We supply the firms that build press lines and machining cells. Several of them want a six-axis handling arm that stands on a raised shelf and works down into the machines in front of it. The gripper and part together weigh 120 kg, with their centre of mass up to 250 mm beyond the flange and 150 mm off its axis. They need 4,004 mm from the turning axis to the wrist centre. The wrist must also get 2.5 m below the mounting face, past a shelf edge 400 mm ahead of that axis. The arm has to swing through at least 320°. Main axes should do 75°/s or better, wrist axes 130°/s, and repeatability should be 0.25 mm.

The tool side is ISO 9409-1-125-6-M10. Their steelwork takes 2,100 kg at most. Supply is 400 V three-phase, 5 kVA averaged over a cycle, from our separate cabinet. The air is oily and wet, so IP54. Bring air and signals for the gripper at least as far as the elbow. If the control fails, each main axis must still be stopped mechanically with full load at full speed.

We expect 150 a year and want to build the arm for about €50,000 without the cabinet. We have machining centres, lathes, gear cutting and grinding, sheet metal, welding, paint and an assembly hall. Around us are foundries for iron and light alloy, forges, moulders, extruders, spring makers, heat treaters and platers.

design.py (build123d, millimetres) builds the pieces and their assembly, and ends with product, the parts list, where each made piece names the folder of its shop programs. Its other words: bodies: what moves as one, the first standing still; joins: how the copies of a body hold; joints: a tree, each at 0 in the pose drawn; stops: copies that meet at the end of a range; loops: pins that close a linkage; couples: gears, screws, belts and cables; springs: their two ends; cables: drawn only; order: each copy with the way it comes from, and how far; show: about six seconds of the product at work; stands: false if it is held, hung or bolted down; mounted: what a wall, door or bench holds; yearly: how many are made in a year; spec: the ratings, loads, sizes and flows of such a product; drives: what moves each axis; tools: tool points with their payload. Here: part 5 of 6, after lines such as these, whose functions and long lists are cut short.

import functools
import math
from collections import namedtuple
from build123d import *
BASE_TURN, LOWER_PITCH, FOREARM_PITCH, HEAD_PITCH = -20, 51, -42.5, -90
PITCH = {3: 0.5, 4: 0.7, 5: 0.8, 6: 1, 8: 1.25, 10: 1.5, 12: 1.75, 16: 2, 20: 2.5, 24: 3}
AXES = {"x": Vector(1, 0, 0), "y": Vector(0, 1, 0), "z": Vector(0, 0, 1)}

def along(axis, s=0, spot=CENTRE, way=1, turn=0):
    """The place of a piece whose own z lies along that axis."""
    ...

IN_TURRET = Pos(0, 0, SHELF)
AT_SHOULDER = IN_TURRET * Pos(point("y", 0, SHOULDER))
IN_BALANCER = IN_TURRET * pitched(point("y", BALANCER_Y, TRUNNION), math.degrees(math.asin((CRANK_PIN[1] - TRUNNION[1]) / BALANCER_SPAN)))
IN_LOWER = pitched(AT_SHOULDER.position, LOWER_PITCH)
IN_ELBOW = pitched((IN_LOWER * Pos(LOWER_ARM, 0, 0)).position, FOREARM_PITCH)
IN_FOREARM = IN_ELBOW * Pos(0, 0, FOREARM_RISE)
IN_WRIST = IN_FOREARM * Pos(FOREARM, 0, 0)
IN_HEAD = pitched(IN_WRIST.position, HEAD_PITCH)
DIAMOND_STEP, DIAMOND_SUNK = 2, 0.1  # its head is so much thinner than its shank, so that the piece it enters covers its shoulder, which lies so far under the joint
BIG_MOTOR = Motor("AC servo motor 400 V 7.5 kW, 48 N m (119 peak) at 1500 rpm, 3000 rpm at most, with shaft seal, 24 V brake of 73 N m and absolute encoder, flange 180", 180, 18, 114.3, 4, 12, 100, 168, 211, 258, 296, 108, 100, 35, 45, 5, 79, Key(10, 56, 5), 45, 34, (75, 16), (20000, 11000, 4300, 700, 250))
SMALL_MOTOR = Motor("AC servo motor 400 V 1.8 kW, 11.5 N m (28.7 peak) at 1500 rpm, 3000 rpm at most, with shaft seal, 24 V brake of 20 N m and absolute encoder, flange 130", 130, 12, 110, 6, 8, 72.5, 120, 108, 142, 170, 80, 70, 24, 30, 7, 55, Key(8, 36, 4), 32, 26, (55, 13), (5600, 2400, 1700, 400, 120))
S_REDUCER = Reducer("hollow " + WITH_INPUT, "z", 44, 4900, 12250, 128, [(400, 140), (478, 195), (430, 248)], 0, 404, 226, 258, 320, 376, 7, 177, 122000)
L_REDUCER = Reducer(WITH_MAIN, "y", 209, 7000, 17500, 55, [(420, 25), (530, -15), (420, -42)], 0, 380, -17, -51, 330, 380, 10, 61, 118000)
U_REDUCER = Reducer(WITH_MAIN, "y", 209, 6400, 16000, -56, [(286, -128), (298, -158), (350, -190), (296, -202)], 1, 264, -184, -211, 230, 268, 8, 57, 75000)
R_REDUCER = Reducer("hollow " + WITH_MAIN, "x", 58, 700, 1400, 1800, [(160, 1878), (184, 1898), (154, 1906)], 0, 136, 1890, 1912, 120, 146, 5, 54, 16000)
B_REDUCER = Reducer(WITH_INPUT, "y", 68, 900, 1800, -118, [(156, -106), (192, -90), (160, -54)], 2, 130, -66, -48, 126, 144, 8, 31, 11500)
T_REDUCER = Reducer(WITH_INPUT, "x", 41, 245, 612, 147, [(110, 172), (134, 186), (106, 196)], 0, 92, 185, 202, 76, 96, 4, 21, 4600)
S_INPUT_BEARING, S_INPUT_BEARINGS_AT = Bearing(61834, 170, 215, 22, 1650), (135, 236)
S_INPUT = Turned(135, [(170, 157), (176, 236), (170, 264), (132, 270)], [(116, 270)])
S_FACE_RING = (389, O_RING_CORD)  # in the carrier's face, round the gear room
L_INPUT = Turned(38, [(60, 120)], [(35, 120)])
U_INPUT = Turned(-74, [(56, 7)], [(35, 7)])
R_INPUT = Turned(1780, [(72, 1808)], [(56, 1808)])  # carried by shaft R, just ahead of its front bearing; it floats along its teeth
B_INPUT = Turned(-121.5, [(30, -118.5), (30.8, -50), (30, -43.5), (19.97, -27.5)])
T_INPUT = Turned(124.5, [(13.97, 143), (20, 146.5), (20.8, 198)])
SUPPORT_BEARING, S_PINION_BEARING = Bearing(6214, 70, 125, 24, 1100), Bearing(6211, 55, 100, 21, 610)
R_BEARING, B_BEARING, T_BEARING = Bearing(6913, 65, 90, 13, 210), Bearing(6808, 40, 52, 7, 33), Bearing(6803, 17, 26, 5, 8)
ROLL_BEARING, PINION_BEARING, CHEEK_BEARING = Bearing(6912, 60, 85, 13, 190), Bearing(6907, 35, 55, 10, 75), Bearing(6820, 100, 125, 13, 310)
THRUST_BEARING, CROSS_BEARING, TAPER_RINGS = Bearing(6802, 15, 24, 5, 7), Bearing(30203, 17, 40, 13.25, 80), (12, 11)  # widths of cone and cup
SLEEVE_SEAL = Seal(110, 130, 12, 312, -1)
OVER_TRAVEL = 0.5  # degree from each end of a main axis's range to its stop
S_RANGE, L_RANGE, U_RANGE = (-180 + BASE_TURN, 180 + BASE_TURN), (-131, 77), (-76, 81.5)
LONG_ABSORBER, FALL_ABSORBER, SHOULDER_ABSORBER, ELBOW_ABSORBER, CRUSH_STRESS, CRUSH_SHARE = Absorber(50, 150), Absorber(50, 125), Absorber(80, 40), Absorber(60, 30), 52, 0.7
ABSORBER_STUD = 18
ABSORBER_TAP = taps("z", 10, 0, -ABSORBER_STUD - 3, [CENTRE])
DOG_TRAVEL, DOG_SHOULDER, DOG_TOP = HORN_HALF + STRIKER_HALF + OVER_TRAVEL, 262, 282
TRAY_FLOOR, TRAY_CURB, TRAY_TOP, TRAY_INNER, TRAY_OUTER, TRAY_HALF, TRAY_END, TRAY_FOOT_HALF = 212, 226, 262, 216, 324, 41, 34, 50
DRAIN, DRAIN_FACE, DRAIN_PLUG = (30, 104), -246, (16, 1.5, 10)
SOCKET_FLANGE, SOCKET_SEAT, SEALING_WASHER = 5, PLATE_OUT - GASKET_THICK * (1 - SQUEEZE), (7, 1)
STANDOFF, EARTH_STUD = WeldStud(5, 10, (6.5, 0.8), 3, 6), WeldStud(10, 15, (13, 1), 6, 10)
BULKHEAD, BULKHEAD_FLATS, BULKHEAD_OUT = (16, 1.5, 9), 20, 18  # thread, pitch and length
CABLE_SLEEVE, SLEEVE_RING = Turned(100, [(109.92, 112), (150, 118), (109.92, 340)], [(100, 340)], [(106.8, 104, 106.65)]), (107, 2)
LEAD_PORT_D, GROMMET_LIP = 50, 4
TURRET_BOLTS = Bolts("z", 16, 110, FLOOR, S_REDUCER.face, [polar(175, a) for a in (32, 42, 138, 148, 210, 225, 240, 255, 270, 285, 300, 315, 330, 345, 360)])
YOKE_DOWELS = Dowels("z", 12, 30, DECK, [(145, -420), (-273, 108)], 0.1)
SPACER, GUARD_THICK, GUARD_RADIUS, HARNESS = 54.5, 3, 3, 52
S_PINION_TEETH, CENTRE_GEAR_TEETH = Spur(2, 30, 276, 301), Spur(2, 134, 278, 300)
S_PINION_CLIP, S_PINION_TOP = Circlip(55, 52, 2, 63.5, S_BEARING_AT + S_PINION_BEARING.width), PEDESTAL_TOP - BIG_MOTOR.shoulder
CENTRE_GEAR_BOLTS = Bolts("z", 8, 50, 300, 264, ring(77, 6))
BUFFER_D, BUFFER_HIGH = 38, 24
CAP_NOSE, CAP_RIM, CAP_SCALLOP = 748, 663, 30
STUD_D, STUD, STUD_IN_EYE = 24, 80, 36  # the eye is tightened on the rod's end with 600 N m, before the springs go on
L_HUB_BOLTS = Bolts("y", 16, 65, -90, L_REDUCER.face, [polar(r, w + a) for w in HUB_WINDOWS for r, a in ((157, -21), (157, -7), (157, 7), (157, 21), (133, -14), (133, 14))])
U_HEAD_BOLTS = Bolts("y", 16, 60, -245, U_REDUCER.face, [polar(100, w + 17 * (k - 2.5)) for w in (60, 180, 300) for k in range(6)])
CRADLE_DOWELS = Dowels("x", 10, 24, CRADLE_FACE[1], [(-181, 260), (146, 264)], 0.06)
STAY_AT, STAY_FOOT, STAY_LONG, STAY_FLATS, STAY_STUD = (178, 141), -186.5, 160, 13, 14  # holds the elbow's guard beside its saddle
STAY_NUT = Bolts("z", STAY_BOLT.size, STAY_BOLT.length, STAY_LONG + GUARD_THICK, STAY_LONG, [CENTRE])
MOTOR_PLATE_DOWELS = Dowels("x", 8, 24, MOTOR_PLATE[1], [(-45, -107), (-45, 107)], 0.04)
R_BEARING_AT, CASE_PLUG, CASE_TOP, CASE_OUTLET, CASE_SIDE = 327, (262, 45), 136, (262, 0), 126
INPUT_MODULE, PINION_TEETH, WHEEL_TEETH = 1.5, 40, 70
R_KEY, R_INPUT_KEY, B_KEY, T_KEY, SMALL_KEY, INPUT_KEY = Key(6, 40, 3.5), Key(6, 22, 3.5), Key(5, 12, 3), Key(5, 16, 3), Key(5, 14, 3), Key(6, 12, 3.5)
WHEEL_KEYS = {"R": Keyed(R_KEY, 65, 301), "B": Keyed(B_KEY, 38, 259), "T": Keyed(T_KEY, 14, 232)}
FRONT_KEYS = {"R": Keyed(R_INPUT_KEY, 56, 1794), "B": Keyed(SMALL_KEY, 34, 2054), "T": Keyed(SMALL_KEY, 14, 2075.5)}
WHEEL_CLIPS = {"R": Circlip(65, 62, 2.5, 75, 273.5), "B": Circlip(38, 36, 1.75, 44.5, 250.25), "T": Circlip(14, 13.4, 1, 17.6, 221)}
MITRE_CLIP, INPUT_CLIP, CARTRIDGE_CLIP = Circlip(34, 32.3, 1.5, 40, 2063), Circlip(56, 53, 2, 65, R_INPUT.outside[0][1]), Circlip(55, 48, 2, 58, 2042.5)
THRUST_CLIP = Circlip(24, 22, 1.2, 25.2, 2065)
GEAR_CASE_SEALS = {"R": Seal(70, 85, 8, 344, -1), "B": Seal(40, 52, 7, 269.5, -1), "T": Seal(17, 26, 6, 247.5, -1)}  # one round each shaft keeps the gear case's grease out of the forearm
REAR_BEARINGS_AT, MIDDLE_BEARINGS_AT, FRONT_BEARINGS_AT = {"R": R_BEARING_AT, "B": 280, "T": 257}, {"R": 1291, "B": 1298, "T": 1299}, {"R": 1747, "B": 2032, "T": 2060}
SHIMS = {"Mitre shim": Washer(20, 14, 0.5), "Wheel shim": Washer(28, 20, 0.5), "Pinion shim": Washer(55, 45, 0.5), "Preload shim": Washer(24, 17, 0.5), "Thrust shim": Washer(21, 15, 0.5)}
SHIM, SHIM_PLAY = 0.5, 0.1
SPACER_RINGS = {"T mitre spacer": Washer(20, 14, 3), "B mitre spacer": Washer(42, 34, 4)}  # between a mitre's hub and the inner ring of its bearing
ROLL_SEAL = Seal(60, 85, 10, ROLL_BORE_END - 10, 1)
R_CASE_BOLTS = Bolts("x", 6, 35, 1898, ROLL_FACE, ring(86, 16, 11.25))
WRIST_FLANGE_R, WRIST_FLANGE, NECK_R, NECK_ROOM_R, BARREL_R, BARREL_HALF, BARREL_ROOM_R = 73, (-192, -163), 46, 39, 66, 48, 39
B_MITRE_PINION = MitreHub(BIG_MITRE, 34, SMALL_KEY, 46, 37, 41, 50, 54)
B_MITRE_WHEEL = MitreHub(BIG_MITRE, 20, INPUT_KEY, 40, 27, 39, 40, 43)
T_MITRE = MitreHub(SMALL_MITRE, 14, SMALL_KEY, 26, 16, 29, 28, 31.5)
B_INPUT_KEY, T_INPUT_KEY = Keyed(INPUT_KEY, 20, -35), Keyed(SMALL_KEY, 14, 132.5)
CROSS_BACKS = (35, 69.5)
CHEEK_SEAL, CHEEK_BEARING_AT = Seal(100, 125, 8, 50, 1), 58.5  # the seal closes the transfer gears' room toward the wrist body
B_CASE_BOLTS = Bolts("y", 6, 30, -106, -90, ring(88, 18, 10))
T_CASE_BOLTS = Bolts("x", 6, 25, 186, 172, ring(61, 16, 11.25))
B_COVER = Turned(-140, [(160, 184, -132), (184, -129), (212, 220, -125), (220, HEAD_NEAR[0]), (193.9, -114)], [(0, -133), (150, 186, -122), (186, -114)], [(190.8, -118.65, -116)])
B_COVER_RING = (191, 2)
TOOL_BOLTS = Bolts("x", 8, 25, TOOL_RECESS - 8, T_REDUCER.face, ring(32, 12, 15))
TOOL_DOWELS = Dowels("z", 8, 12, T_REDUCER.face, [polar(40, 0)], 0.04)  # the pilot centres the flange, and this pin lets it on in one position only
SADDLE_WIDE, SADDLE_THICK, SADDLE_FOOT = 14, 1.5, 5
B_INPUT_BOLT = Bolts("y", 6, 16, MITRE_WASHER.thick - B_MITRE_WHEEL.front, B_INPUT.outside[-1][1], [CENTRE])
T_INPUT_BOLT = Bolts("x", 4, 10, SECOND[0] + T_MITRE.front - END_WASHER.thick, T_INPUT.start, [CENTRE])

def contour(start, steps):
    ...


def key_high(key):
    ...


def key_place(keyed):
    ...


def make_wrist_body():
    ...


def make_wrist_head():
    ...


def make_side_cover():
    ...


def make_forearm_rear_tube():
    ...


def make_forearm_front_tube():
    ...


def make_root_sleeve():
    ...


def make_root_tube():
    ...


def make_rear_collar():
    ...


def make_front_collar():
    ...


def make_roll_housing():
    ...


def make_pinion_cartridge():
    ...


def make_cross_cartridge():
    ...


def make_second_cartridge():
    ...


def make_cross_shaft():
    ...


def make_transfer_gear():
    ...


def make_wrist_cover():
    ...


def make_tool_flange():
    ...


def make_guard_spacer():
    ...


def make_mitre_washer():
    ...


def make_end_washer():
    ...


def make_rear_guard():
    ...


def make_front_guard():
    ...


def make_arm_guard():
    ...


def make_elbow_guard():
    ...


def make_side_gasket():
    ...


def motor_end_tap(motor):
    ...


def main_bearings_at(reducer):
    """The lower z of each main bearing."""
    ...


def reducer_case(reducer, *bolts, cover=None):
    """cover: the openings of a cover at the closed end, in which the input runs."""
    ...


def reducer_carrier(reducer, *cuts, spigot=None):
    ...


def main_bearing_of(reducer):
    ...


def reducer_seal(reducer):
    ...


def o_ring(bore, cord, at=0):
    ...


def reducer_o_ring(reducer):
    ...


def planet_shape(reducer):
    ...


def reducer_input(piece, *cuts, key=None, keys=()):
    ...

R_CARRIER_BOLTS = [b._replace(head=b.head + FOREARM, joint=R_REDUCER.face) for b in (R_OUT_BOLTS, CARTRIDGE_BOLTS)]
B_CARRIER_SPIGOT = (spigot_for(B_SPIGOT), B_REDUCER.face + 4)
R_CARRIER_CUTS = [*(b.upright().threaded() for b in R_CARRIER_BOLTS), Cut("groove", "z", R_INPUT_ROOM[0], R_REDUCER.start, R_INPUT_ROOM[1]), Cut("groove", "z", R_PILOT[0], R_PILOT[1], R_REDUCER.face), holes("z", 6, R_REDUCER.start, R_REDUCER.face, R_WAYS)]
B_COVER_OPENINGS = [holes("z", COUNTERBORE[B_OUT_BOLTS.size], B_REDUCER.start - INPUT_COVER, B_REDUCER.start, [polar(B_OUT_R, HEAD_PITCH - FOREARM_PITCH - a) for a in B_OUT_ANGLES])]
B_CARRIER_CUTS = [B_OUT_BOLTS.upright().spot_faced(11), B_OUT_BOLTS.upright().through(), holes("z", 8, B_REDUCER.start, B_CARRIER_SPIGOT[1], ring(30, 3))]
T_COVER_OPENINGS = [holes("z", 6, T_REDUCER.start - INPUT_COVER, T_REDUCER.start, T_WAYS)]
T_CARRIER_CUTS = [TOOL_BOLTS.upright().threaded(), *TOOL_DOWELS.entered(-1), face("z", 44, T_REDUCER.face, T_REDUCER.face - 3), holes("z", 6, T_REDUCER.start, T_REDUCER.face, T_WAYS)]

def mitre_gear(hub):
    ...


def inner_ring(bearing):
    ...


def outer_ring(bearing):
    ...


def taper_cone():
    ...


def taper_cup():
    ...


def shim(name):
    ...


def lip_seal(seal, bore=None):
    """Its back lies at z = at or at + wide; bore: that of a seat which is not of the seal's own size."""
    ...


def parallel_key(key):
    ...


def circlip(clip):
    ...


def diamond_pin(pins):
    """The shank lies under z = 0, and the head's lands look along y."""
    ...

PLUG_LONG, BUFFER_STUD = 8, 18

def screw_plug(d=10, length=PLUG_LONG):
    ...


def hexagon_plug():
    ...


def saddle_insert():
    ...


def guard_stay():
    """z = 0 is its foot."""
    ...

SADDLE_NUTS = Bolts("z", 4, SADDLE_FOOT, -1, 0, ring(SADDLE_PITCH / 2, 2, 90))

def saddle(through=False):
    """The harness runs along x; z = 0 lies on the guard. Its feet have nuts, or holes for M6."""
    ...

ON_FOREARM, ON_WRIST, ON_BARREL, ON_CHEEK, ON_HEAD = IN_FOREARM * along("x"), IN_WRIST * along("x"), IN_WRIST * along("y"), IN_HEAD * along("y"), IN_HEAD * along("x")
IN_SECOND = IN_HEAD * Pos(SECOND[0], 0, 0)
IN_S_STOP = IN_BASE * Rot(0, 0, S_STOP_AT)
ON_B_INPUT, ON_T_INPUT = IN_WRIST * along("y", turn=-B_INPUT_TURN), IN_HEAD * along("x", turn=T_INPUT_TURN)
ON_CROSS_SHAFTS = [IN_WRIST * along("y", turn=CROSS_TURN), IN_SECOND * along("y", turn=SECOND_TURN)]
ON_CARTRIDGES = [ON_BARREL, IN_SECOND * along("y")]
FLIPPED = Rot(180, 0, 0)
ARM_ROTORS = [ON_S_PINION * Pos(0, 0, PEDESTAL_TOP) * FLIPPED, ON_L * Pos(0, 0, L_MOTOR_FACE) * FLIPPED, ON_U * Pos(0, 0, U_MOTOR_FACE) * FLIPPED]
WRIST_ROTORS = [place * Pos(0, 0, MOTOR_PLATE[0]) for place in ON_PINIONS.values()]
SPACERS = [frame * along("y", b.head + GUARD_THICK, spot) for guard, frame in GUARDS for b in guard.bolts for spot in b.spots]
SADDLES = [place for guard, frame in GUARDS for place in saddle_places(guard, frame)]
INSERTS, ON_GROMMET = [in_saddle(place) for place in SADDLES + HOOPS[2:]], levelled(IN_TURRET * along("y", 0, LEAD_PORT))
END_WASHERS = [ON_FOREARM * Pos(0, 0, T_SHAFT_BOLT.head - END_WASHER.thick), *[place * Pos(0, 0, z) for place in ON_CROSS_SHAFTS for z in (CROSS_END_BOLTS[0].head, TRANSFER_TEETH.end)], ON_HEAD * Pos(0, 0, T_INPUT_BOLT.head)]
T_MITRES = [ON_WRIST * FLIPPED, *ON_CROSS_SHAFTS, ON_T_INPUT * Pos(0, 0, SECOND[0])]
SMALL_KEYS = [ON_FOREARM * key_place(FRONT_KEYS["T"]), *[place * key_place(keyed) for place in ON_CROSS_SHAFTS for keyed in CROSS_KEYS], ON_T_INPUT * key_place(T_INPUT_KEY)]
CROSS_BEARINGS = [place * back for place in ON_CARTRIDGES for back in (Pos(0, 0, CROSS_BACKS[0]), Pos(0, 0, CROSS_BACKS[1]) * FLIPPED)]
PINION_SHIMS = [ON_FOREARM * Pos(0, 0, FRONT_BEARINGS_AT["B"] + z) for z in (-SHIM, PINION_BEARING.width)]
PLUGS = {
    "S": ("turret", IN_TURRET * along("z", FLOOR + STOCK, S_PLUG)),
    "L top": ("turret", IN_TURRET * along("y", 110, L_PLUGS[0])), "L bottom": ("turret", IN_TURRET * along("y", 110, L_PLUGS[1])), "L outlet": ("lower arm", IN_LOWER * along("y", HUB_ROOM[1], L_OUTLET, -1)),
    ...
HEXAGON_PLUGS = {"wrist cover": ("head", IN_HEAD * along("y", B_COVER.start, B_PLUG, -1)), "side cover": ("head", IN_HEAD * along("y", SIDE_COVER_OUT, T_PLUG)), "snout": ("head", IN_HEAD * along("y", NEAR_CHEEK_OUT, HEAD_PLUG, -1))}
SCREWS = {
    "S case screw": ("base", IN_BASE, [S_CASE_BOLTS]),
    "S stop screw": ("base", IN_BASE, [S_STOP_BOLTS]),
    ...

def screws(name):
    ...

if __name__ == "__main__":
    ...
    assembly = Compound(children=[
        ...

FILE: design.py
        ON_FOREARM * Pos(0, 0, FRONT_BEARINGS_AT["T"]) * inner_ring(THRUST_BEARING),  # Thrust bearing inner ring-1
        ON_FOREARM * Pos(0, 0, FRONT_BEARINGS_AT["T"]) * outer_ring(THRUST_BEARING),  # Thrust bearing outer ring-1
        ON_FOREARM * Pos(0, 0, THRUST_CLIP.at) * circlip(THRUST_CLIP),  # Thrust snap ring-1
        ON_FOREARM * make_root_sleeve(),  # Root sleeve-1
        ON_FOREARM * make_root_tube(),  # Root tube-1
        ON_FOREARM * make_forearm_rear_tube(),  # Forearm rear tube-1
        ON_FOREARM * make_rear_collar(),  # Rear collar-1
        ON_FOREARM * make_front_collar(),  # Front collar-1
        ON_FOREARM * make_forearm_front_tube(),  # Forearm front tube-1
        ON_FOREARM * make_roll_housing(),  # Roll housing-1
        ON_FOREARM * lip_seal(ROLL_SEAL),  # Roll seal-1
        ON_FOREARM * reducer_case(R_REDUCER, R_CASE_BOLTS),  # R reducer case-1
        ON_FOREARM * reducer_carrier(R_REDUCER, *R_CARRIER_CUTS),  # R reducer carrier-1
        *[ON_FOREARM * Pos(0, 0, z) * main_bearing_of(R_REDUCER) for z in main_bearings_at(R_REDUCER)],  # R main bearing
        ON_FOREARM * reducer_seal(R_REDUCER),  # R lip seal-1
        ON_FOREARM * reducer_o_ring(R_REDUCER),  # R O-ring-1
        ON_FOREARM * reducer_input(R_INPUT, key=R_INPUT_KEY),  # R reducer input-1
        ON_FOREARM * key_place(FRONT_KEYS["R"]) * parallel_key(R_INPUT_KEY),  # R input key-1
        ON_FOREARM * Pos(0, 0, INPUT_CLIP.at) * circlip(INPUT_CLIP),  # R input circlip-1
        ON_FOREARM * Pos(0, 0, CARTRIDGE_CLIP.at) * circlip(CARTRIDGE_CLIP),  # Cartridge circlip-1
        ON_WRIST * make_pinion_cartridge(),  # Pinion cartridge-1
        ON_FOREARM * Pos(0, 0, FRONT_BEARINGS_AT["B"]) * inner_ring(PINION_BEARING),  # Pinion bearing inner ring-1
        ON_FOREARM * Pos(0, 0, FRONT_BEARINGS_AT["B"]) * outer_ring(PINION_BEARING),  # Pinion bearing outer ring-1
        *[place * shim("Pinion shim") for place in PINION_SHIMS],  # Pinion shim
        ON_WRIST * FLIPPED * mitre_gear(B_MITRE_PINION),  # B mitre pinion-1
        ON_WRIST * FLIPPED * Pos(0, 0, B_MITRE_PINION.end) * shim("B mitre spacer"),  # B mitre spacer-1
        ON_FOREARM * key_place(FRONT_KEYS["B"]) * parallel_key(SMALL_KEY),  # B mitre key-1
        ON_FOREARM * Pos(0, 0, MITRE_CLIP.at) * circlip(MITRE_CLIP),  # B mitre circlip-1

        *[place * mitre_gear(T_MITRE) for place in T_MITRES],  # T mitre gear
        *[place * Pos(0, 0, T_MITRE.end) * shim("T mitre spacer") for place in T_MITRES],  # T mitre spacer
        *[place * Pos(0, 0, CROSS_BACKS[0] - SHIM) * shim("Mitre shim") for place in T_MITRES],  # Mitre shim
        *[place * parallel_key(SMALL_KEY) for place in SMALL_KEYS],  # Small key
        *[place * make_end_washer() for place in END_WASHERS],  # End washer
        IN_WRIST * make_wrist_body(),  # Wrist body-1
        IN_HEAD * make_wrist_head(),  # Wrist head-1
        ON_CHEEK * reducer_case(B_REDUCER, B_CASE_BOLTS, cover=B_COVER_OPENINGS),  # B reducer case-1
        ON_BARREL * reducer_carrier(B_REDUCER, *B_CARRIER_CUTS, spigot=B_CARRIER_SPIGOT),  # B reducer carrier-1
        *[ON_CHEEK * Pos(0, 0, z) * main_bearing_of(B_REDUCER) for z in main_bearings_at(B_REDUCER)],  # B main bearing
        ON_CHEEK * reducer_seal(B_REDUCER),  # B lip seal-1
        ON_CHEEK * reducer_o_ring(B_REDUCER),  # B O-ring-1
        ON_B_INPUT * reducer_input(B_INPUT, B_INPUT_BOLT.upright().threaded(), keys=[B_INPUT_KEY]),  # B reducer input-1
        ON_B_INPUT * key_place(B_INPUT_KEY) * parallel_key(INPUT_KEY),  # B input key-1
        ON_B_INPUT * FLIPPED * mitre_gear(B_MITRE_WHEEL),  # B mitre wheel-1
        ON_BARREL * Pos(0, 0, -B_MITRE_WHEEL.end - SHIM) * shim("Wheel shim"),  # Wheel shim-1
        ON_BARREL * Pos(0, 0, -B_MITRE_WHEEL.front) * make_mitre_washer(),  # Mitre washer-1
        ON_CHEEK * make_wrist_cover(),  # Wrist cover-1
        ON_CHEEK * Pos(0, 0, sum(B_COVER.grooves[0][1:]) / 2) * o_ring(*B_COVER_RING),  # Cover O-ring-1
        ON_CARTRIDGES[0] * make_cross_cartridge(),  # Cross cartridge-1
        ON_CARTRIDGES[1] * make_second_cartridge(),  # Second cartridge-1
        ON_BARREL * Pos(0, 0, CHEEK_BEARING_AT) * inner_ring(CHEEK_BEARING),  # Cheek bearing inner ring-1
        ON_BARREL * Pos(0, 0, CHEEK_BEARING_AT) * outer_ring(CHEEK_BEARING),  # Cheek bearing outer ring-1
        ON_BARREL * lip_seal(CHEEK_SEAL),  # Cheek seal-1
        *[place * taper_cone() for place in CROSS_BEARINGS],  # Cross bearing inner ring
        *[place * taper_cup() for place in CROSS_BEARINGS],  # Cross bearing outer ring
        *[place * Pos(0, 0, CROSS_BACKS[1]) * shim("Preload shim") for place in ON_CARTRIDGES],  # Preload shim
        *[place * make_cross_shaft() for place in ON_CROSS_SHAFTS],  # Cross shaft
        *[place * make_transfer_gear() for place in ON_CROSS_SHAFTS],  # Transfer gear
        IN_HEAD * make_side_gasket(),  # Side gasket-1
        IN_HEAD * make_side_cover(),  # Side cover-1
        ON_HEAD * reducer_case(T_REDUCER, T_CASE_BOLTS, cover=T_COVER_OPENINGS),  # T reducer case-1
        ON_HEAD * reducer_carrier(T_REDUCER, *T_CARRIER_CUTS),  # T reducer carrier-1
        *[ON_HEAD * Pos(0, 0, z) * main_bearing_of(T_REDUCER) for z in main_bearings_at(T_REDUCER)],  # T main bearing
        ON_HEAD * reducer_seal(T_REDUCER),  # T lip seal-1
        ON_HEAD * reducer_o_ring(T_REDUCER),  # T O-ring-1
        ON_T_INPUT * reducer_input(T_INPUT, T_INPUT_BOLT.upright().threaded(), keys=[T_INPUT_KEY]),  # T reducer input-1
        ON_HEAD * make_tool_flange(),  # Tool flange-1
        TOOL_DOWELS.diamond_place(ON_HEAD, -1) * diamond_pin(TOOL_DOWELS),  # Flange diamond pin-1
        IN_TURRET * make_rear_guard(),  # Rear guard-1
        IN_TURRET * make_front_guard(),  # Front guard-1
        IN_LOWER * make_arm_guard(),  # Arm guard-1
        IN_FOREARM * make_elbow_guard(),  # Elbow guard-1
        *[place * make_guard_spacer() for place in SPACERS],  # Guard spacer
        IN_ELBOW * along("y", STAY_FOOT, STAY_AT, -1) * guard_stay(),  # Guard stay-1
        *[place * saddle() for place in SADDLES],  # Harness saddle
        *[place * saddle_insert() for place in INSERTS],  # Saddle insert
        *[place * screw_plug() for _, place in PLUGS.values()],  # Grease plug
        *[place * hexagon_plug() for _, place in HEXAGON_PLUGS.values()],  # Hexagon plug
        *[place * screw for place, screw in screws("S case screw")],  # S case screw
        *[place * screw for place, screw in screws("S stop screw")],  # S stop screw
        *[place * screw for place, screw in screws("Sleeve screw")],  # Sleeve screw
        *[place * screw for place, screw in screws("Bottom cover screw")],  # Bottom cover screw
        *[place * screw for place, screw in screws("Earth screw")],  # Earth screw
        *[place * screw for place, screw in screws("Plate earth screw")],  # Plate earth screw
        *[place * screw for place, screw in screws("Connector plate screw")],  # Connector plate screw
        *[place * screw for place, screw in screws("Socket screw")],  # Socket screw
        *[place * screw for place, screw in screws("Hatch screw")],  # Hatch screw
        *[place * screw for place, screw in screws("Board screw")],  # Board screw
        *[place * screw for place, screw in screws("Battery screw")],  # Battery screw
        *[place * screw for place, screw in screws("Centre gear screw")],  # Centre gear screw
        *[place * screw for place, screw in screws("S pinion screw")],  # S pinion screw
        *[place * screw for place, screw in screws("Turret screw")],  # Turret screw
        *[place * screw for place, screw in screws("Hoop screw")],  # Hoop screw
        *[place * screw for place, screw in screws("Wall hoop screw")],  # Wall hoop screw
        *[place * screw for place, screw in screws("L clamp screw")],  # L clamp screw
        *[place * screw for place, screw in screws("S motor screw")],  # S motor screw
        *[place * screw for place, screw in screws("L case screw")],  # L case screw
        *[place * screw for place, screw in screws("L motor screw")],  # L motor screw
        *[place * screw for place, screw in screws("L input screw")],  # L input screw
        *[place * screw for place, screw in screws("Support arm screw")],  # Support arm screw
        *[place * screw for place, screw in screws("Support cover screw")],  # Support cover screw
        *[place * screw for place, screw in screws("Yoke screw")],  # Yoke screw
        *[place * screw for place, screw in screws("Near trunnion screw")],  # Near trunnion screw
        *[place * screw for place, screw in screws("Far trunnion screw")],  # Far trunnion screw
        *[place * screw for place, screw in screws("Rear guard screw")],  # Rear guard screw
        *[place * screw for place, screw in screws("Front guard screw")],  # Front guard screw
        *[place * screw for place, screw in screws("Rear saddle screw")],  # Rear saddle screw
        *[place * screw for place, screw in screws("Front saddle screw")],  # Front saddle screw
        *[place * screw for place, screw in screws("Balancer cap screw")],  # Balancer cap screw
        *[place * screw for place, screw in screws("Shell cover screw")],  # Shell cover screw
        *[place * screw for place, screw in screws("Guide bush screw")],  # Guide bush screw
        *[place * screw for place, screw in screws("Guide screw")],  # Guide screw
        *[place * screw for place, screw in screws("Spring disc screw")],  # Spring disc screw
        *[place * screw for place, screw in screws("Hub screw")],  # Hub screw
        *[place * screw for place, screw in screws("Elbow screw")],  # Elbow screw
        *[place * screw for place, screw in screws("Crank screw")],  # Crank screw
        *[place * screw for place, screw in screws("Arm guard screw")],  # Arm guard screw
        *[place * screw for place, screw in screws("Arm saddle screw")],  # Arm saddle screw
        *[place * screw for place, screw in screws("U case screw")],  # U case screw
        *[place * screw for place, screw in screws("U motor screw")],  # U motor screw
        *[place * screw for place, screw in screws("Cup hoop screw")],  # Cup hoop screw
        *[place * screw for place, screw in screws("U clamp screw")],  # U clamp screw
        *[place * screw for place, screw in screws("U input screw")],  # U input screw
        *[place * screw for place, screw in screws("Cradle screw")],  # Cradle screw
        *[place * screw for place, screw in screws("User plate screw")],  # User plate screw
        *[place * screw for place, screw in screws("Motor plate screw")],  # Motor plate screw
        *[place * screw for place, screw in screws("Wrist motor screw")],  # Wrist motor screw
        *[place * screw for place, screw in screws("R pinion screw")],  # R pinion screw
        *[place * screw for place, screw in screws("B pinion screw")],  # B pinion screw
        *[place * screw for place, screw in screws("T pinion screw")],  # T pinion screw
        *[place * screw for place, screw in screws("Root screw")],  # Root screw
        *[place * screw for place, screw in screws("Collar screw")],  # Collar screw
        *[place * screw for place, screw in screws("Collar back screw")],  # Collar back screw
        *[place * screw for place, screw in screws("R case screw")],  # R case screw
        *[place * screw for place, screw in screws("Elbow guard screw")],  # Elbow guard screw
        *[place * screw for place, screw in screws("Stay screw")],  # Stay screw
        *[place * screw for place, screw in screws("Elbow saddle screw")],  # Elbow saddle screw
        *[place * screw for place, screw in screws("T shaft screw")],  # T shaft screw
        *[place * screw for place, screw in screws("Wrist body screw")],  # Wrist body screw
        *[place * screw for place, screw in screws("Pinion cartridge screw")],  # Pinion cartridge screw
        *[place * screw for place, screw in screws("B carrier screw")],  # B carrier screw
        *[place * screw for place, screw in screws("Cross cartridge screw")],  # Cross cartridge screw
        *[place * screw for place, screw in screws("B input screw")],  # B input screw
        *[place * screw for place, screw in screws("Cross shaft screw")],  # Cross shaft screw
        *[place * screw for place, screw in screws("Second shaft screw")],  # Second shaft screw
        *[place * screw for place, screw in screws("B case screw")],  # B case screw
        *[place * screw for place, screw in screws("Wrist cover screw")],  # Wrist cover screw
        *[place * screw for place, screw in screws("Second cartridge screw")],  # Second cartridge screw
        *[place * screw for place, screw in screws("Side cover screw")],  # Side cover screw
        *[place * screw for place, screw in screws("T case screw")],  # T case screw
        *[place * screw for place, screw in screws("T input screw")],  # T input screw
        *[place * screw for place, screw in screws("Flange screw")],  # Flange screw
    ])


# ---------------------------------------------------------------- the product
def copies(name, *numbers):
    return [f"{name}-{k}" for k in numbers or (1,)]


def firsts(*names):
    return [f"{name}-1" for name in names]


def in_line(names):
    return zip(names, names[1:])


def screw_copies(name):
    return copies(name, *range(1, 1 + sum(len(b.spots) for b in SCREWS[name][2])))


def listed(vector):
    return [round(v, 5) + 0.0 for v in vector]


def spot_in(frame, *at):
    return (frame * Pos(*at)).position


def way_in(frame, side):
    """The direction of a frame's "+x", "-y" and so on."""
    return (spot_in(frame, AXES[side[1]]) - frame.position) * int(side[0] + "1")


BLUE, BLACK = "#1f6bba paint", "#1d1b1c paint"
IRON, STEEL, STRUCTURAL, GEAR_STEEL, SHEET = "ductile iron", "steel C45", "structural steel S355", "case-hardening steel 16MnCr5", "steel DC01"
MADE = [
    (IRON, BLUE, ["Base", "Turret", "Support arm", "Yoke", "Balancer shell", "Balancer cap", "Lower arm", "Elbow housing", "Gear case", "Motor plate", "Wrist body", "Wrist head"]),
    (IRON, "cast iron", ["Spring disc"]),
    (IRON, BLUE, ["Rod eye", "S stop", "Stop dog"]),
    ("aluminium A356", BLUE, ["Side cover"]),
    ("aluminium 6061-T6", BLUE, ["Support cover", "Wrist cover"]),
    ("aluminium 6061-T6", "black anodised aluminium", ["Guard spacer"]),
    (STRUCTURAL, BLUE, ["Root sleeve", "Root tube", "Forearm rear tube", "Rear collar", "Front collar", "Forearm front tube", "Roll housing"]),
    (STRUCTURAL, "steel", ["Cable sleeve", "Guide flange", "Guide tube", "Guide end"] + [f"{k} {end} tube" for k in "RBT" for end in ("rear", "front")] + [f"{k} shaft middle" for k in "RBT"]),
    (STEEL, "steel", ["Pinion cartridge", "Cross cartridge", "Second cartridge", "Cross shaft", "Needle spacer"]),
    (GEAR_STEEL, "steel", ["Centre gear", "S pinion", "Transfer gear"] + [f"{k} {piece}" for k in "RBT" for piece in ("pinion", "wheel", "shaft rear", "shaft front")]),
    (GEAR_STEEL, BLUE, ["Trunnion pin", "Crank pin"]),
    (STEEL, "brass", ["Tool flange"]),
    ("hardened shaft steel", "chrome", ["Balancer rod"]),
    ("phosphor bronze", BLUE, ["Guide bush"]),
    ("spring steel", BLACK, ["Outer spring", "Inner spring"]),
    ("mild steel S235", "steel", ["Big washer", "Small washer", "Mitre washer", "End washer"]),
    (SHEET, BLUE, ["Connector plate", "Battery hatch", "User plate", "Shell cover", "Bottom cover"]),
    (STRUCTURAL, BLACK, ["Rear guard", "Front guard", "Arm guard", "Elbow guard"]),
    ("rubber NBR", "black rubber", ["Plate gasket", "Hatch gasket", "Side gasket", "Bottom gasket"]),
    ("FR4", "green", ["Battery board"]),
]


def bought(name, finish, material, grams, **more):
    return {"bought": name, "finish": finish, "material": material, "grams": round(grams, 1), **more}


def motor_pieces(name, motor):
    looks = [("stator", BLACK, {}), ("rotor", "steel", {"threads": motor_end_tap(motor).threads()}), ("brake", BLACK, {}), ("encoder", "#2b2b2d plastic", {}), ("bearing", "steel", {})]
    return {f"{name} {part}": bought(motor.name, finish, "steel", grams, **more) for (part, finish, more), grams in zip(looks, motor.grams)}


def steel_grams(piece):
    volume = lambda steps: sum(math.pi * a[0] * b[0] * (b[1] - a[1]) for a, b in in_line(contour(piece.start, steps)))
    return 0.0078 * (volume(piece.outside) - volume(piece.inside))


def reducer_pieces(k, reducer, input_shape, carrier_bolts=(), input_bolts=()):
    threads = lambda sets: {"threads": [thread for bolts in sets for thread in bolts.upright().threads()]} if sets else {}
    name = f"{reducer.kind}, {reducer.ratio}:1, {reducer.torque} N m ({reducer.peak} peak)"
    return {
        f"{k} reducer case": bought(name, BLUE, "steel", 0.38 * reducer.grams),
        f"{k} reducer carrier": bought(name, BLUE if k != "T" else "blackened steel", "steel", 0.48 * reducer.grams, **threads(carrier_bolts)),
        f"{k} reducer input": bought(name, "steel", "steel", steel_grams(input_shape), **threads(input_bolts)),
        f"{k} main bearing": bought(name, "steel", "steel", 0.032 * reducer.grams),
        f"{k} lip seal": bought(name, "black rubber", "rubber FKM", 0.0008 * reducer.grams),
        f"{k} O-ring": bought(name, "black rubber", "rubber NBR", 0.0002 * reducer.grams),
        **({f"{k} planet gear": bought(name, "steel", "steel", steel_grams(planet_shape(reducer)))} if k in "LU" else {}),
        **({"S input bearing": bought(name, "steel", "steel", S_INPUT_BEARING.grams)} if k == "S" else {}),
    }


def bearing_pieces(name, bearing):
    """The ball bearings are sealed on both sides."""
    kind = "taper roller bearing {}" if bearing == CROSS_BEARING else "deep-groove ball bearing {}-2RS"
    sold_as = f"BEARING {bearing.number}" if bearing in (T_BEARING, THRUST_BEARING) else (kind + ", {} x {} x {}").format(*bearing)
    return {f"{name} {part} ring": bought(sold_as, "steel", "steel", share * bearing.grams) for part, share in (("inner", 0.35), ("outer", 0.65))}


def seal_piece(seal):
    return bought(f"rotary shaft seal DIN 3760 A {seal.shaft} x {seal.outside} x {seal.wide}", "black rubber", "rubber FKM", 0.001 * (seal.outside ** 2 - seal.shaft ** 2) * seal.wide)


def key_piece(key):
    return bought(f"parallel key DIN 6885 A {key.width} x {key_high(key)} x {key.length}", "steel", "steel", 0.0075 * key.width * key_high(key) * key.length)


def circlip_piece(clip, standard=471):
    return bought(f"circlip DIN {standard} {clip.shaft} x {clip.thick}", "blackened steel", "spring steel", 0.006 * (clip.outside ** 2 - clip.inside ** 2) * clip.thick, flexible=True)


def mitre_piece(hub, grams):
    return bought(f"carburised mitre gear, module {hub.teeth.module}, {hub.teeth.teeth} teeth, ground bore {hub.bore} H7 with keyway", "steel", "steel", grams)


def absorber_piece(size):
    force = CRUSH_STRESS * math.pi / 4 * size.d ** 2 / 1000
    name = f"crash absorber {size.d} x {size.long} with M10 stud: aluminium honeycomb with a urethane face, {force:.0f} kN over {CRUSH_SHARE * size.long:.0f} mm"
    return bought(name, BLUE, "aluminium", 25 + 0.0005 * size.d ** 2 * size.long, threads=male(ABSORBER_TAP.size, ABSORBER_TAP.more, ABSORBER_STUD))


def stud_piece(stud, grams):
    thread = {"male": False, "d": stud.size, "pitch": PITCH[stud.size], "from": [0, 0, stud.high], "to": [0, 0, stud.high - stud.thread]}
    return bought(f"tapped weld stud ISO 13918 IT {stud.d} x {stud.high} M{stud.size}, unplated", "steel", "steel", grams, threads=[thread])


def screw_finish(name):
    return {"finish": BLUE} if name in PAINTED_SCREWS else {"finish": "zinc steel"} if name.endswith(("guard screw", "saddle screw")) else {}


def male(d, pitch, length):
    return [{"male": True, "d": d, "pitch": pitch, "from": [0, 0, 0], "to": [0, 0, -length]}]


PAINTED_SCREWS = ["S case screw", "L case screw", "U case screw", "Support arm screw", "Support cover screw", "Yoke screw", "Near trunnion screw", "Far trunnion screw", "Balancer cap screw", "Guide bush screw",
                  "Shell cover screw", "Crank screw", "Elbow screw", "Hub screw", "Cradle screw", "Root screw", "Collar screw", "R case screw", "Wrist body screw", "Wrist cover screw", "Side cover screw",
                  "S stop screw", "Collar back screw"]
PIECES = {
    **{name: {"folder": name.lower().replace(" ", "_"), "material": material, "finish": finish} for material, finish, names in MADE for name in names},
    **motor_pieces("Arm motor", BIG_MOTOR), **motor_pieces("Wrist motor", SMALL_MOTOR),
    **reducer_pieces("S", S_REDUCER, S_INPUT, [TURRET_BOLTS], [CENTRE_GEAR_BOLTS]), **reducer_pieces("L", L_REDUCER, L_INPUT, [L_HUB_BOLTS]), **reducer_pieces("U", U_REDUCER, U_INPUT, [U_HEAD_BOLTS]),
    **reducer_pieces("R", R_REDUCER, R_INPUT, R_CARRIER_BOLTS), **reducer_pieces("B", B_REDUCER, B_INPUT, [], [B_INPUT_BOLT]), **reducer_pieces("T", T_REDUCER, T_INPUT, [TOOL_BOLTS], [T_INPUT_BOLT]),
    **bearing_pieces("Support bearing", SUPPORT_BEARING), **bearing_pieces("R shaft bearing", R_BEARING), **bearing_pieces("B shaft bearing", B_BEARING), **bearing_pieces("T shaft bearing", T_BEARING),
    **bearing_pieces("Pinion bearing", PINION_BEARING), **bearing_pieces("Cheek bearing", CHEEK_BEARING), **bearing_pieces("Cross bearing", CROSS_BEARING), **bearing_pieces("Roll bearing", ROLL_BEARING),
    **bearing_pieces("Thrust bearing", THRUST_BEARING), **bearing_pieces("S pinion bearing", S_PINION_BEARING),
    "Needle bearing": bought("sealed drawn-cup needle bearing HK 5022 RS, 50 x 58 x 22", "steel", "steel", 76),
    "T needle bearing": bought("sealed drawn-cup needle bearing HK 1616 2RS, 16 x 22 x 16", "steel", "steel", 15),
    "Rear bush": bought("self-lubricating bronze bush with graphite plugs, 50 x 60 x 60", "brass", "phosphor bronze", 410),
    "Rod wiper": bought("rod wiper 50 x 58 x 4", "black rubber", "rubber NBR", 3),
    **{name: bought(f"shim ring DIN 988 {size.bore} x {size.outside} x {size.thick}", "steel", "steel", 0.006 * (size.outside ** 2 - size.bore ** 2) * size.thick) for name, size in SHIMS.items()},
    **{name: bought(f"hardened and ground spacer ring {size.bore} x {size.outside} x {size.thick}", "steel", "steel", 0.006 * (size.outside ** 2 - size.bore ** 2) * size.thick) for name, size in SPACER_RINGS.items()},
    "Thrust snap ring": bought("snap ring without lugs, for a bore of 24", "blackened steel", "spring steel", 1, flexible=True),
    "Eye snap ring": bought("snap ring without lugs, for a bore of 58", "blackened steel", "spring steel", 5, flexible=True),
    "Sleeve seal": seal_piece(SLEEVE_SEAL), "Roll seal": seal_piece(ROLL_SEAL), "Cheek seal": seal_piece(CHEEK_SEAL), **{f"{k} rear seal": seal_piece(seal) for k, seal in GEAR_CASE_SEALS.items()},
    "Shaft seal": bought("rotary shaft seal G 40 x 47 x 4", "black rubber", "rubber NBR", 3),
    "S face O-ring": {"bought": "ORING {}x{}".format(*S_FACE_RING)},
    "Sleeve O-ring": {"bought": "ORING {}x{}".format(*SLEEVE_RING)},
    "Cover O-ring": {"bought": "ORING {}x{}".format(*B_COVER_RING)},
    "B mitre pinion": mitre_piece(B_MITRE_PINION, 300), "B mitre wheel": mitre_piece(B_MITRE_WHEEL, 260), "T mitre gear": mitre_piece(T_MITRE, 110),
    **{f"{k} wheel key": key_piece(keyed.key) for k, keyed in WHEEL_KEYS.items()},
    "R input key": key_piece(R_INPUT_KEY), "B mitre key": key_piece(SMALL_KEY), "B input key": key_piece(INPUT_KEY), "Small key": key_piece(SMALL_KEY),
    **{f"{k} wheel circlip": circlip_piece(clip) for k, clip in WHEEL_CLIPS.items()}, "B mitre circlip": circlip_piece(MITRE_CLIP), "R input circlip": circlip_piece(INPUT_CLIP), "S pinion circlip": circlip_piece(S_PINION_CLIP),
    "Cartridge circlip": circlip_piece(CARTRIDGE_CLIP, 472),
    **{name: {"bought": f"ISO2338 {pins.d}x{pins.length}"} for name, pins in (("Turret dowel", YOKE_DOWELS), ("Cradle dowel", CRADLE_DOWELS), ("Motor plate dowel", MOTOR_PLATE_DOWELS))},
    **{f"{name} diamond pin": bought(f"hardened diamond locating pin, shank {pins.d} p6, head {pins.d - DIAMOND_STEP - pins.play:g}, {pins.length + 1} long", "steel", "steel", 0.0046 * pins.d ** 2 * pins.length)
       for name, pins in (("Turret", YOKE_DOWELS), ("Cradle", CRADLE_DOWELS), ("Motor plate", MOTOR_PLATE_DOWELS), ("Flange", TOOL_DOWELS))},
    "Rod stud": {"bought": f"ROD M{STUD_D}x{STUD}"},  # class 10.9, with thread locker
    "Standoff": stud_piece(STANDOFF, 1.3), "Earth stud": stud_piece(EARTH_STUD, 8),
    "Grease plug": bought("screw plug DIN 906 M10 x 1", BLUE, "steel", 4, threads=male(10, 1, PLUG_LONG)),
    "Hexagon plug": bought("hexagon screw plug DIN 910 M10 x 1", BLUE, "steel", 12, threads=male(10, 1, PLUG_LONG)),
    "Buffer": bought(f"urethane buffer {BUFFER_D} x {BUFFER_HIGH} with M10 stud", "#a8402c plastic", "TPU", 70, threads=male(10, PITCH[10], BUFFER_STUD)),
    "Long absorber": absorber_piece(LONG_ABSORBER), "Fall absorber": absorber_piece(FALL_ABSORBER), "Shoulder absorber": absorber_piece(SHOULDER_ABSORBER), "Elbow absorber": absorber_piece(ELBOW_ABSORBER),
    "Drain plug": bought("screw plug DIN 906 M{} x {}".format(*DRAIN_PLUG), "blackened steel", "steel", 13, threads=male(*DRAIN_PLUG)),
    "Power socket": bought("heavy-duty bulkhead connector, size 24B, keyed: 10 contacts of 70 A, 9 of 40 A and 12 of 10 A, 500 V, and earth", "grey paint", "aluminium", 380),
    "Encoder socket": bought("heavy-duty bulkhead connector, size 16B, keyed: 40 contacts of 10 A, and earth", "grey paint", "aluminium", 260),
    "Power socket gasket": bought("flange gasket for a bulkhead connector, size 24B", "black rubber", "rubber NBR", 5),
    "Encoder socket gasket": bought("flange gasket for a bulkhead connector, size 16B", "black rubber", "rubber NBR", 4),
    "Air fitting": bought("bulkhead push-in fitting for a tube of 8, M16 x 1.5, with seal", "nickel", "brass", 30, threads=male(*BULKHEAD)),
    "Signal socket": bought("bulkhead socket M12, 12 poles of 1.5 A, M16 x 1.5, with seal", "nickel", "brass", 25, threads=male(*BULKHEAD)),
    "Sealing washer": bought("rubber sealing washer M4, {} x {}".format(*SEALING_WASHER), "black rubber", "rubber NBR", 0.1),
    "Earth lug": bought("ring cable lug DIN 46234 6-6", "tin", "copper", 3),
    "Cable transit": bought("round multi-cable transit with strain relief, for a sleeve of 100", "black rubber", "rubber EPDM", 330),
    "Bell mouth": bought("cable protection bush for a pipe of 100", "#2b2b2d plastic", "PA6", 60),
    "Lead grommet": bought(f"split strain-relief grommet for four leads, for a hole of {LEAD_PORT_D}", "black rubber", "rubber EPDM", 80),
    "Saddle insert": bought(f"split strain-relief insert for ten leads, for a saddle of {HARNESS}", "black rubber", "rubber EPDM", 40),
    "Lead clamp": bought("split twin cable clamp for leads of 14 and 8, with a steel cover plate", "#2b2b2d plastic", "PP", 50),
    "Guard stay": bought(f"hexagon spacer M8 x {STAY_LONG}, male and female", "blackened steel", "steel", 180, threads=male(8, PITCH[8], STAY_STUD) + STAY_NUT.threads()),
    "Battery pack": bought("lithium encoder battery pack 3.6 V 5.2 Ah, not rechargeable, fused, with plug", "#2b2b2d plastic", "ABS", 60),
    "Harness saddle": bought(f"two-hole saddle clip {HARNESS} mm with M4 nuts", BLACK, "steel", 40, threads=[{**thread, "to": (*thread["to"][:2], SADDLE_FOOT)} for thread in SADDLE_NUTS.threads()]),
    "Lead hoop": bought(f"plastic-coated two-hole saddle clip {HARNESS} mm", BLACK, "steel", 40),
    **{name: {"bought": f"ISO4762 M{sets[0].size}x{sets[0].length}", **screw_finish(name)} for name, (_, _, sets) in SCREWS.items()},
}


def motor_case(name, k):
    return [f"{name} {part}-{k}" for part in ("stator", "brake", "encoder")] + copies(f"{name} bearing", 2 * k - 1, 2 * k)


def reducer_fixed(k):
    return firsts(f"{k} reducer case", f"{k} lip seal", f"{k} O-ring") + copies(f"{k} main bearing", 1, 2)


def reducer_output(k):
    return copies(f"{k} reducer carrier") + (copies(f"{k} planet gear", 1, 2, 3) if k in "LU" else []) + (copies("S input bearing", 1, 2) if k == "S" else [])


def plug_copy(name):
    return f"Grease plug-{list(PLUGS).index(name) + 1}" if name in PLUGS else f"Hexagon plug-{list(HEXAGON_PLUGS).index(name) + 1}"


def shaft_weldment(k):
    return firsts(f"{k} shaft rear", f"{k} rear tube", f"{k} shaft middle", f"{k} front tube", f"{k} shaft front")


def shaft_with_wheel(k):
    return shaft_weldment(k) + firsts(f"{k} wheel", f"{k} wheel key", f"{k} wheel circlip")


REAR_WELDMENT, FRONT_WELDMENT = firsts("Root sleeve", "Root tube", "Forearm rear tube", "Rear collar"), firsts("Front collar", "Forearm front tube", "Roll housing")
GUIDE_WELDMENT = firsts("Guide end", "Guide tube", "Guide flange")
SOCKET_WASHERS, HATCH_WASHERS = copies("Sealing washer", *range(1, 9)), copies("Sealing washer", *range(9, 15))
BODIES = {
    "base": firsts("Base", "Cable sleeve", "Connector plate", "Plate gasket", "Battery hatch", "Hatch gasket", "Battery board", "Battery pack", "Power socket", "Encoder socket", "Power socket gasket", "Encoder socket gasket", "Air fitting", "Signal socket")
    + firsts("Earth stud", "Sleeve O-ring", "Cable transit", "Bell mouth", "Drain plug", "Bottom cover", "Bottom gasket", "S stop") + copies("Long absorber", 1, 2) + copies("Earth lug", 1, 2) + copies("Standoff", *range(1, 7)) + SOCKET_WASHERS + HATCH_WASHERS + reducer_fixed("S"),
    "dog": firsts("Stop dog"),
    "turret": firsts("Turret", "S face O-ring", "Sleeve seal", "Lead grommet", "Support arm", "Support bearing outer ring", "S pinion bearing outer ring", "Support cover", "Yoke", "Rear guard", "Front guard") + reducer_output("S") + reducer_fixed("L")
    + motor_case("Arm motor", 1) + motor_case("Arm motor", 2) + ["Fall absorber-1", "Shoulder absorber-1"] + firsts("Turret dowel", "Turret diamond pin") + copies("Buffer", 1, 2) + copies("Trunnion pin", 1, 2) + copies("Guard spacer", *range(1, 6))
    + copies("Harness saddle", 1, 2) + copies("Saddle insert", 1, 2) + copies("Lead hoop", 1, 2) + copies("Lead clamp", 1, 2),
    "S input": firsts("S reducer input", "Centre gear"),
    "S rotor": firsts("Arm motor rotor", "S pinion", "S pinion bearing inner ring", "S pinion circlip", "Big washer"),
    "L rotor": ["Arm motor rotor-2", "L reducer input-1", "Big washer-2"],
    "balancer": firsts("Balancer shell", "Balancer cap", "Shell cover", "Guide bush", "Rod wiper", "Rear bush", "Outer spring", "Inner spring") + GUIDE_WELDMENT + copies("Needle bearing", 1, 2),
    "rod": firsts("Balancer rod", "Spring disc", "Rod stud", "Rod eye", "Eye snap ring") + copies("Needle bearing", 3, 4),
    "lower arm": firsts("Lower arm", "Support bearing inner ring", "Crank pin", "Arm guard") + reducer_output("L") + reducer_output("U") + copies("Elbow absorber", 1, 2) + copies("Guard spacer", *range(6, 14)) + copies("Harness saddle", 3, 4) + copies("Saddle insert", 3, 4),
    "U rotor": ["Arm motor rotor-3", "U reducer input-1", "Big washer-3"],
    "forearm": firsts("Elbow housing", "User plate", "Gear case", "Motor plate", "Elbow guard", "Guard stay", "Roll bearing outer ring", "Roll seal", "R rear seal") + REAR_WELDMENT + FRONT_WELDMENT + reducer_fixed("U") + reducer_fixed("R")
    + motor_case("Arm motor", 3) + motor_case("Wrist motor", 1) + motor_case("Wrist motor", 2) + motor_case("Wrist motor", 3)
    + firsts("Cradle dowel", "Cradle diamond pin", "Motor plate dowel", "Motor plate diamond pin") + copies("R shaft bearing outer ring", 1, 2) + copies("Guard spacer", 14, 15) + copies("Saddle insert", 5, 6) + ["Harness saddle-5", "Lead hoop-3", "Lead clamp-3", "Air fitting-2", "Signal socket-2"],
    **{f"{k} rotor": [f"Wrist motor rotor-{n}", f"{k} pinion-1", f"Small washer-{n}"] for n, k in enumerate("RBT", 1)},
    "R shaft": shaft_with_wheel("R") + firsts("R reducer input", "R input key", "R input circlip", "Roll bearing inner ring", "Shaft seal", "B rear seal") + copies("R shaft bearing inner ring", 1, 2) + copies("B shaft bearing outer ring", 1, 2),
    "B shaft": shaft_with_wheel("B") + firsts("B mitre pinion", "B mitre spacer", "B mitre key", "B mitre circlip", "Pinion bearing inner ring", "Thrust bearing outer ring", "Thrust snap ring", "Needle spacer", "T rear seal")
    + copies("B shaft bearing inner ring", 1, 2) + copies("T shaft bearing outer ring", 1, 2) + copies("T needle bearing", 1, 2),
    "T shaft": shaft_with_wheel("T") + firsts("T mitre gear", "T mitre spacer", "Mitre shim", "Small key", "End washer", "Thrust shim", "Thrust bearing inner ring") + copies("T shaft bearing inner ring", 1, 2),
    "wrist": firsts("Wrist body", "Pinion cartridge", "Pinion bearing outer ring", "Cartridge circlip", "Cross cartridge", "Cheek bearing inner ring") + reducer_output("R") + reducer_output("B") + copies("Pinion shim", 1, 2) + copies("Cross bearing outer ring", 1, 2),
    "B input": firsts("B reducer input", "B input key", "B mitre wheel", "Wheel shim", "Mitre washer"),
    "cross shaft": ["Cross shaft-1", "Transfer gear-1", "Preload shim-1", "T mitre gear-2", "T mitre spacer-2", "Mitre shim-2"] + copies("Small key", 2, 3) + copies("End washer", 2, 3) + copies("Cross bearing inner ring", 1, 2),
    "head": firsts("Wrist head", "Wrist cover", "Cover O-ring", "Second cartridge", "Cheek bearing outer ring", "Cheek seal", "Side gasket", "Side cover") + reducer_fixed("B") + reducer_fixed("T") + copies("Cross bearing outer ring", 3, 4),
    "second shaft": ["Cross shaft-2", "Transfer gear-2", "Preload shim-2", "T mitre gear-3", "T mitre spacer-3", "Mitre shim-3"] + copies("Small key", 4, 5) + copies("End washer", 4, 5) + copies("Cross bearing inner ring", 3, 4),
    "T input": ["T reducer input-1", "T mitre gear-4", "T mitre spacer-4", "Mitre shim-4", "Small key-6", "End washer-6"],
    "flange": firsts("Tool flange", "Flange diamond pin") + reducer_output("T"),
}
for screw_name, (body, *_) in SCREWS.items():
    BODIES[body] += screw_copies(screw_name)
for plug_name, (body, _) in (PLUGS | HEXAGON_PLUGS).items():
    BODIES[body].append(plug_copy(plug_name))


def hinge(name, on, moves, frame, side, at=(0, 0, 0), **more):
    return {"name": name, "type": "hinge", "on": on, "moves": moves, "at": listed(spot_in(frame, *at)), "axis": listed(way_in(frame, side)), **more}


def spinning(body, on, frame, side, at=(0, 0, 0)):
    return hinge(body, on, body, frame, side, at)

# The ranges are the controller's, and the robot works behind a fence. Axes S, L and U meet a stop just beyond each end.
JOINTS = [
    hinge("S", "base", "turret", IN_TURRET, "+z", (0, 0, S_REDUCER.head), range=list(S_RANGE)),
    hinge("L", "turret", "lower arm", AT_SHOULDER, "-y", range=list(L_RANGE)),
    hinge("U", "lower arm", "forearm", IN_ELBOW, "-y", (0, U_REDUCER.head, 0), range=list(U_RANGE)),
    hinge("R", "forearm", "wrist", IN_FOREARM, "+x", (R_REDUCER.head, 0, 0), range=[-360, 360]),
    hinge("B", "wrist", "head", IN_WRIST, "-y", (0, B_REDUCER.head, 0), range=[-130 - HEAD_PITCH + FOREARM_PITCH, 130 - HEAD_PITCH + FOREARM_PITCH]),
    hinge("T", "head", "flange", IN_HEAD, "+x", (T_REDUCER.head, 0, 0), range=[-360, 360]),
    spinning("balancer", "turret", IN_BALANCER, "-y"),
    {"name": "rod", "type": "slide", "on": "balancer", "moves": "rod", "at": listed(spot_in(IN_BALANCER, CAP_NOSE, 0, 0)), "axis": listed(way_in(IN_BALANCER, "+x"))},
    hinge("dog", "base", "dog", IN_S_STOP, "+z", (0, 0, TRAY_FLOOR), range=[-DOG_TRAVEL, DOG_TRAVEL], holds_by="load", slack=True),
    spinning("S input", "turret", IN_TURRET, "+z", (0, 0, S_REDUCER.head)),
    spinning("S rotor", "turret", ARM_ROTORS[0], "-z"), spinning("L rotor", "turret", ARM_ROTORS[1], "+z"), spinning("U rotor", "forearm", ARM_ROTORS[2], "+z"),
    *[spinning(f"{k} rotor", "forearm", place, "+z") for k, place in zip("RBT", WRIST_ROTORS)],
    spinning("R shaft", "forearm", IN_FOREARM, "+x", (R_BEARING_AT, 0, 0)),
    spinning("B shaft", "wrist", IN_FOREARM, "+x", (FRONT_BEARINGS_AT["B"], 0, 0)),
    spinning("T shaft", "wrist", IN_FOREARM, "+x", (FRONT_BEARINGS_AT["T"], 0, 0)),
    spinning("B input", "wrist", IN_WRIST, "+y", (0, B_REDUCER.head, 0)),
    spinning("cross shaft", "wrist", IN_WRIST, "+y", (0, BARREL_HALF, 0)),
    spinning("second shaft", "head", IN_SECOND, "+y", (0, BARREL_HALF, 0)),
    spinning("T input", "head", IN_HEAD, "+x", (T_REDUCER.head, 0, 0)),
]
STOPS = [
    *[{"joint": "L", "at": end + way * OVER_TRAVEL, "between": ["Lower arm-1", stop]} for end, way, stop in zip(L_RANGE, (-1, 1), ("Fall absorber-1", "Shoulder absorber-1"))],
    *[{"joint": "U", "at": end + way * OVER_TRAVEL, "between": ["Elbow housing-1", stop]} for end, way, stop in zip(U_RANGE, (-1, 1), copies("Elbow absorber", 1, 2))],
    *[{"joint": "dog", "at": way * DOG_TRAVEL, "between": ["Stop dog-1", stop]} for way, stop in zip((-1, 1), copies("Long absorber", 1, 2))],
]


def geared(follows, drive, ratio, follower, driver, **more):
    return {"follows": follows, "drive": drive, "ratio": ratio, "between": [follower, driver], **more}


def reduced(follows, k, reducer):
    return geared(follows, k, reducer.ratio, f"{k} reducer input-1", f"{k} reducer {'case' if k == 'B' else 'carrier'}-1", unit=True)


S_STAGE, WRIST_STAGE = CENTRE_GEAR_TEETH.teeth / S_PINION_TEETH.teeth, WHEEL_TEETH / PINION_TEETH
# The wrist is a differential: shafts B and T also turn with axis R, and shaft T with axis B, one turn for one, and the controller adds these shares. Each train is given for its own axis.
COUPLES = [
    reduced("S input", "S", S_REDUCER), geared("S rotor", "S input", -S_STAGE, "S pinion-1", "Centre gear-1"),
    reduced("L rotor", "L", L_REDUCER), reduced("U rotor", "U", U_REDUCER),
    reduced("R shaft", "R", R_REDUCER), reduced("B input", "B", B_REDUCER), reduced("T input", "T", T_REDUCER),
    geared("B shaft", "B input", -1, "B mitre pinion-1", "B mitre wheel-1"),
    geared("second shaft", "T input", -1, "T mitre gear-3", "T mitre gear-4"),
    geared("cross shaft", "second shaft", -1, "Transfer gear-1", "Transfer gear-2"),
    geared("T shaft", "cross shaft", 1, "T mitre gear-1", "T mitre gear-2"),
    *[geared(f"{k} rotor", f"{k} shaft", -WRIST_STAGE, f"{k} pinion-1", f"{k} wheel-1") for k in "RBT"],
]

EFFICIENCY, BIG_TORQUE, SMALL_TORQUE = 0.8, (48, 119), (11.5, 28.7)


def drive(joint, k, reducer, stage, speed, **more):
    """What the motor gives through its gearing; the amplifier holds it to what the reducer bears."""
    motor, torques = ("Arm motor", BIG_TORQUE) if joint in "SLU" else ("Wrist motor", SMALL_TORQUE)
    rated, peak = (round(min(torque * stage * reducer.ratio * EFFICIENCY, most)) for torque, most in zip(torques, (reducer.torque, reducer.peak)))
    return {"joint": joint, "by": [f"{motor} stator-{k}", f"{motor} rotor-{k}"], "rated": rated, "peak": peak, "speed": speed, "brake": True, **more}


# With 120 kg 300 beyond the flange, U holds 5,950 of its 6,400 N m. At L the same load asks 13,100 N m, of which the balancer leaves 6,100 of 7,000 at long reach,
# and 6,510 at the worst, leaning back to 125 degrees with the forearm stretched backward. Past that the controller keeps the elbow 5 degrees or more from its stretched end.
DRIVES = [
    drive("S", 1, S_REDUCER, S_STAGE, 90),
    drive("L", 2, L_REDUCER, 1, 85),
    drive("U", 3, U_REDUCER, 1, 85),
    drive("R", 1, R_REDUCER, WRIST_STAGE, 175),
    drive("B", 2, B_REDUCER, WRIST_STAGE, 150, **{"with": "R"}),
    drive("T", 3, T_REDUCER, WRIST_STAGE, 240, **{"with": "B"}),
]


def joined(how, *pairs):
    return [[a, b, how] for a, b in pairs]


JOINS = [
    *joined("weld", *in_line(REAR_WELDMENT), *in_line(FRONT_WELDMENT), *in_line(GUIDE_WELDMENT), *[pair for k in "RBT" for pair in in_line(shaft_weldment(k))]),
    *joined("weld", *[(post, "Battery hatch-1") for post in copies("Standoff", *range(1, 7))], ("Earth stud-1", "Connector plate-1")),
    *joined("press", ("Sleeve seal-1", "Turret-1"), ("Roll seal-1", "Roll housing-1"), ("Shaft seal-1", "R shaft front-1"), ("Cable transit-1", "Cable sleeve-1"), ("Bell mouth-1", "Cable sleeve-1"), ("Rear bush-1", "Guide end-1"),
            ("R rear seal-1", "Root sleeve-1"), ("B rear seal-1", "R shaft rear-1"), ("T rear seal-1", "B shaft rear-1"), ("Cheek seal-1", "Wrist head-1"), ("S pinion bearing inner ring-1", "S pinion-1"),
            ("Support bearing inner ring-1", "Lower arm-1"), ("Cheek bearing inner ring-1", "Cross cartridge-1"), ("Cheek bearing outer ring-1", "Wrist head-1"),
            *[(f"Needle bearing-{k}", "Balancer shell-1" if k < 3 else "Rod eye-1") for k in (1, 2, 3, 4)], *[(needles, "B shaft front-1") for needles in copies("T needle bearing", 1, 2)],
            *[(pin, seat_in) for name, seat_in in (("Turret", "Turret-1"), ("Cradle", "Elbow housing-1"), ("Motor plate", "Gear case-1")) for pin in firsts(f"{name} dowel", f"{name} diamond pin")],
            ("Flange diamond pin-1", "Tool flange-1"),
            *[(f"{k} shaft bearing inner ring-{n}", f"{k} shaft {end}-1") for k in "RBT" for n, end in ((1, "rear"), (2, "middle"))],
            *[(f"{name} bearing inner ring-1", f"{k} shaft front-1") for k, name in zip("RBT", ("Roll", "Pinion", "Thrust"))],
            *[(f"Cross bearing inner ring-{n}", f"Cross shaft-{(n + 1) // 2}") for n in (1, 2, 3, 4)]),
    *joined("glue", *[(f"{k} wheel-1", f"{k} shaft rear-1") for k in "BT"], ("B mitre pinion-1", "B shaft front-1"), ("B mitre wheel-1", "B reducer input-1"),
            *zip(copies("T mitre gear", 1, 2, 3, 4), ("T shaft front-1", "Cross shaft-1", "Cross shaft-2", "T reducer input-1")), *zip(copies("Transfer gear", 1, 2), copies("Cross shaft", 1, 2))),
    *joined("clamp", *zip(copies("Harness saddle", 1, 2, 3, 4, 5) + ["Lead hoop-3"], copies("Saddle insert", 1, 2, 3, 4, 5, 6))),
    *joined("snap", *[(f"{k} wheel circlip-1", f"{k} shaft rear-1") for k in "RBT"], ("B mitre circlip-1", "B shaft front-1"), ("R input circlip-1", "R shaft front-1"), ("S pinion circlip-1", "S pinion-1"), ("Cartridge circlip-1", "Pinion cartridge-1"),
            ("Thrust snap ring-1", "B shaft front-1"), ("Eye snap ring-1", "Rod eye-1"), ("Rod wiper-1", "Guide bush-1"), ("Lead grommet-1", "Turret-1")),
]


# ---------------------------------------------------------------- order of assembly
def put(frame, side, travel, *names):
    return {"put": [name if "-" in name[-3:] or name[0] == "@" else f"{name}-1" for name in names], "from": listed(way_in(frame, side)), "travel": travel}


def first(*names):
    return {"put": list(names)}


def threaded_in(frame, *moves):
    return [listed(way_in(frame, side) * length) for side, length in moves]


def fasten(name, *numbers):
    _, frame, sets = SCREWS[name]
    bolts = sets[numbers[0] - 1] if len(sets) == 2 and numbers else sets[0]
    return put(frame, ("-" if bolts.way > 0 else "+") + bolts.axis, bolts.length + 5, *(copies(name, *numbers) if numbers else screw_copies(name)))


def fasten_round(name):
    """Screws round a tube come in from both sides."""
    _, frame, (bolts,) = SCREWS[name]
    return [{"put": [copy for copy, (y, _) in zip(screw_copies(name), bolts.spots) if (y > 0) == (side == "+y")], "path": threaded_in(frame, ("-x" if bolts.way > 0 else "+x", bolts.length + 5), (side, 220))} for side in ("-y", "+y")]


def group(name, *steps):
    return {"group": name, "steps": list(steps)}


def rings(name, k=1):
    return [f"{name} {part} ring-{k}" for part in ("inner", "outer")]


def whole_motor(name, k):
    return motor_case(name, k) + [f"{name} rotor-{k}"]


def whole_reducer(k):
    return reducer_fixed(k) + reducer_output(k) + copies(f"{k} reducer input")


def welded(name, frame, names):
    return group(name, first(names[0]), *[put(frame, "+x", 40, piece) for piece in names[1:]])


def shaft_bearing_steps(k):
    return [put(IN_FOREARM, "-x", 60, *rings(f"{k} shaft bearing", 1)), put(IN_FOREARM, "+x", 820, *rings(f"{k} shaft bearing", 2))]


def wheel_steps(k):
    return [{"put": copies(f"{k} wheel key"), "path": threaded_in(IN_FOREARM, ("+y", 4), ("-x", 160))}, put(IN_FOREARM, "-x", 160, f"{k} wheel"), put(IN_FOREARM, "-x", 80, f"{k} wheel circlip")]


def arm_motor_group(n, k):
    """The reducer's input gear goes in and comes out with its motor."""
    return group(f"motor {k}", first(*whole_motor("Arm motor", n)), put(*NEAR, 90, f"{k} reducer input"), put(*NEAR, 10, f"Big washer-{n}"), fasten(f"{k} input screw"))


def wrist_motor_group(n, k):
    return group(f"motor {k}", first(*whole_motor("Wrist motor", n)), put(IN_FOREARM, "+x", 70, f"{k} pinion"), put(IN_FOREARM, "+x", 10, f"Small washer-{n}"), fasten(f"{k} pinion screw"))
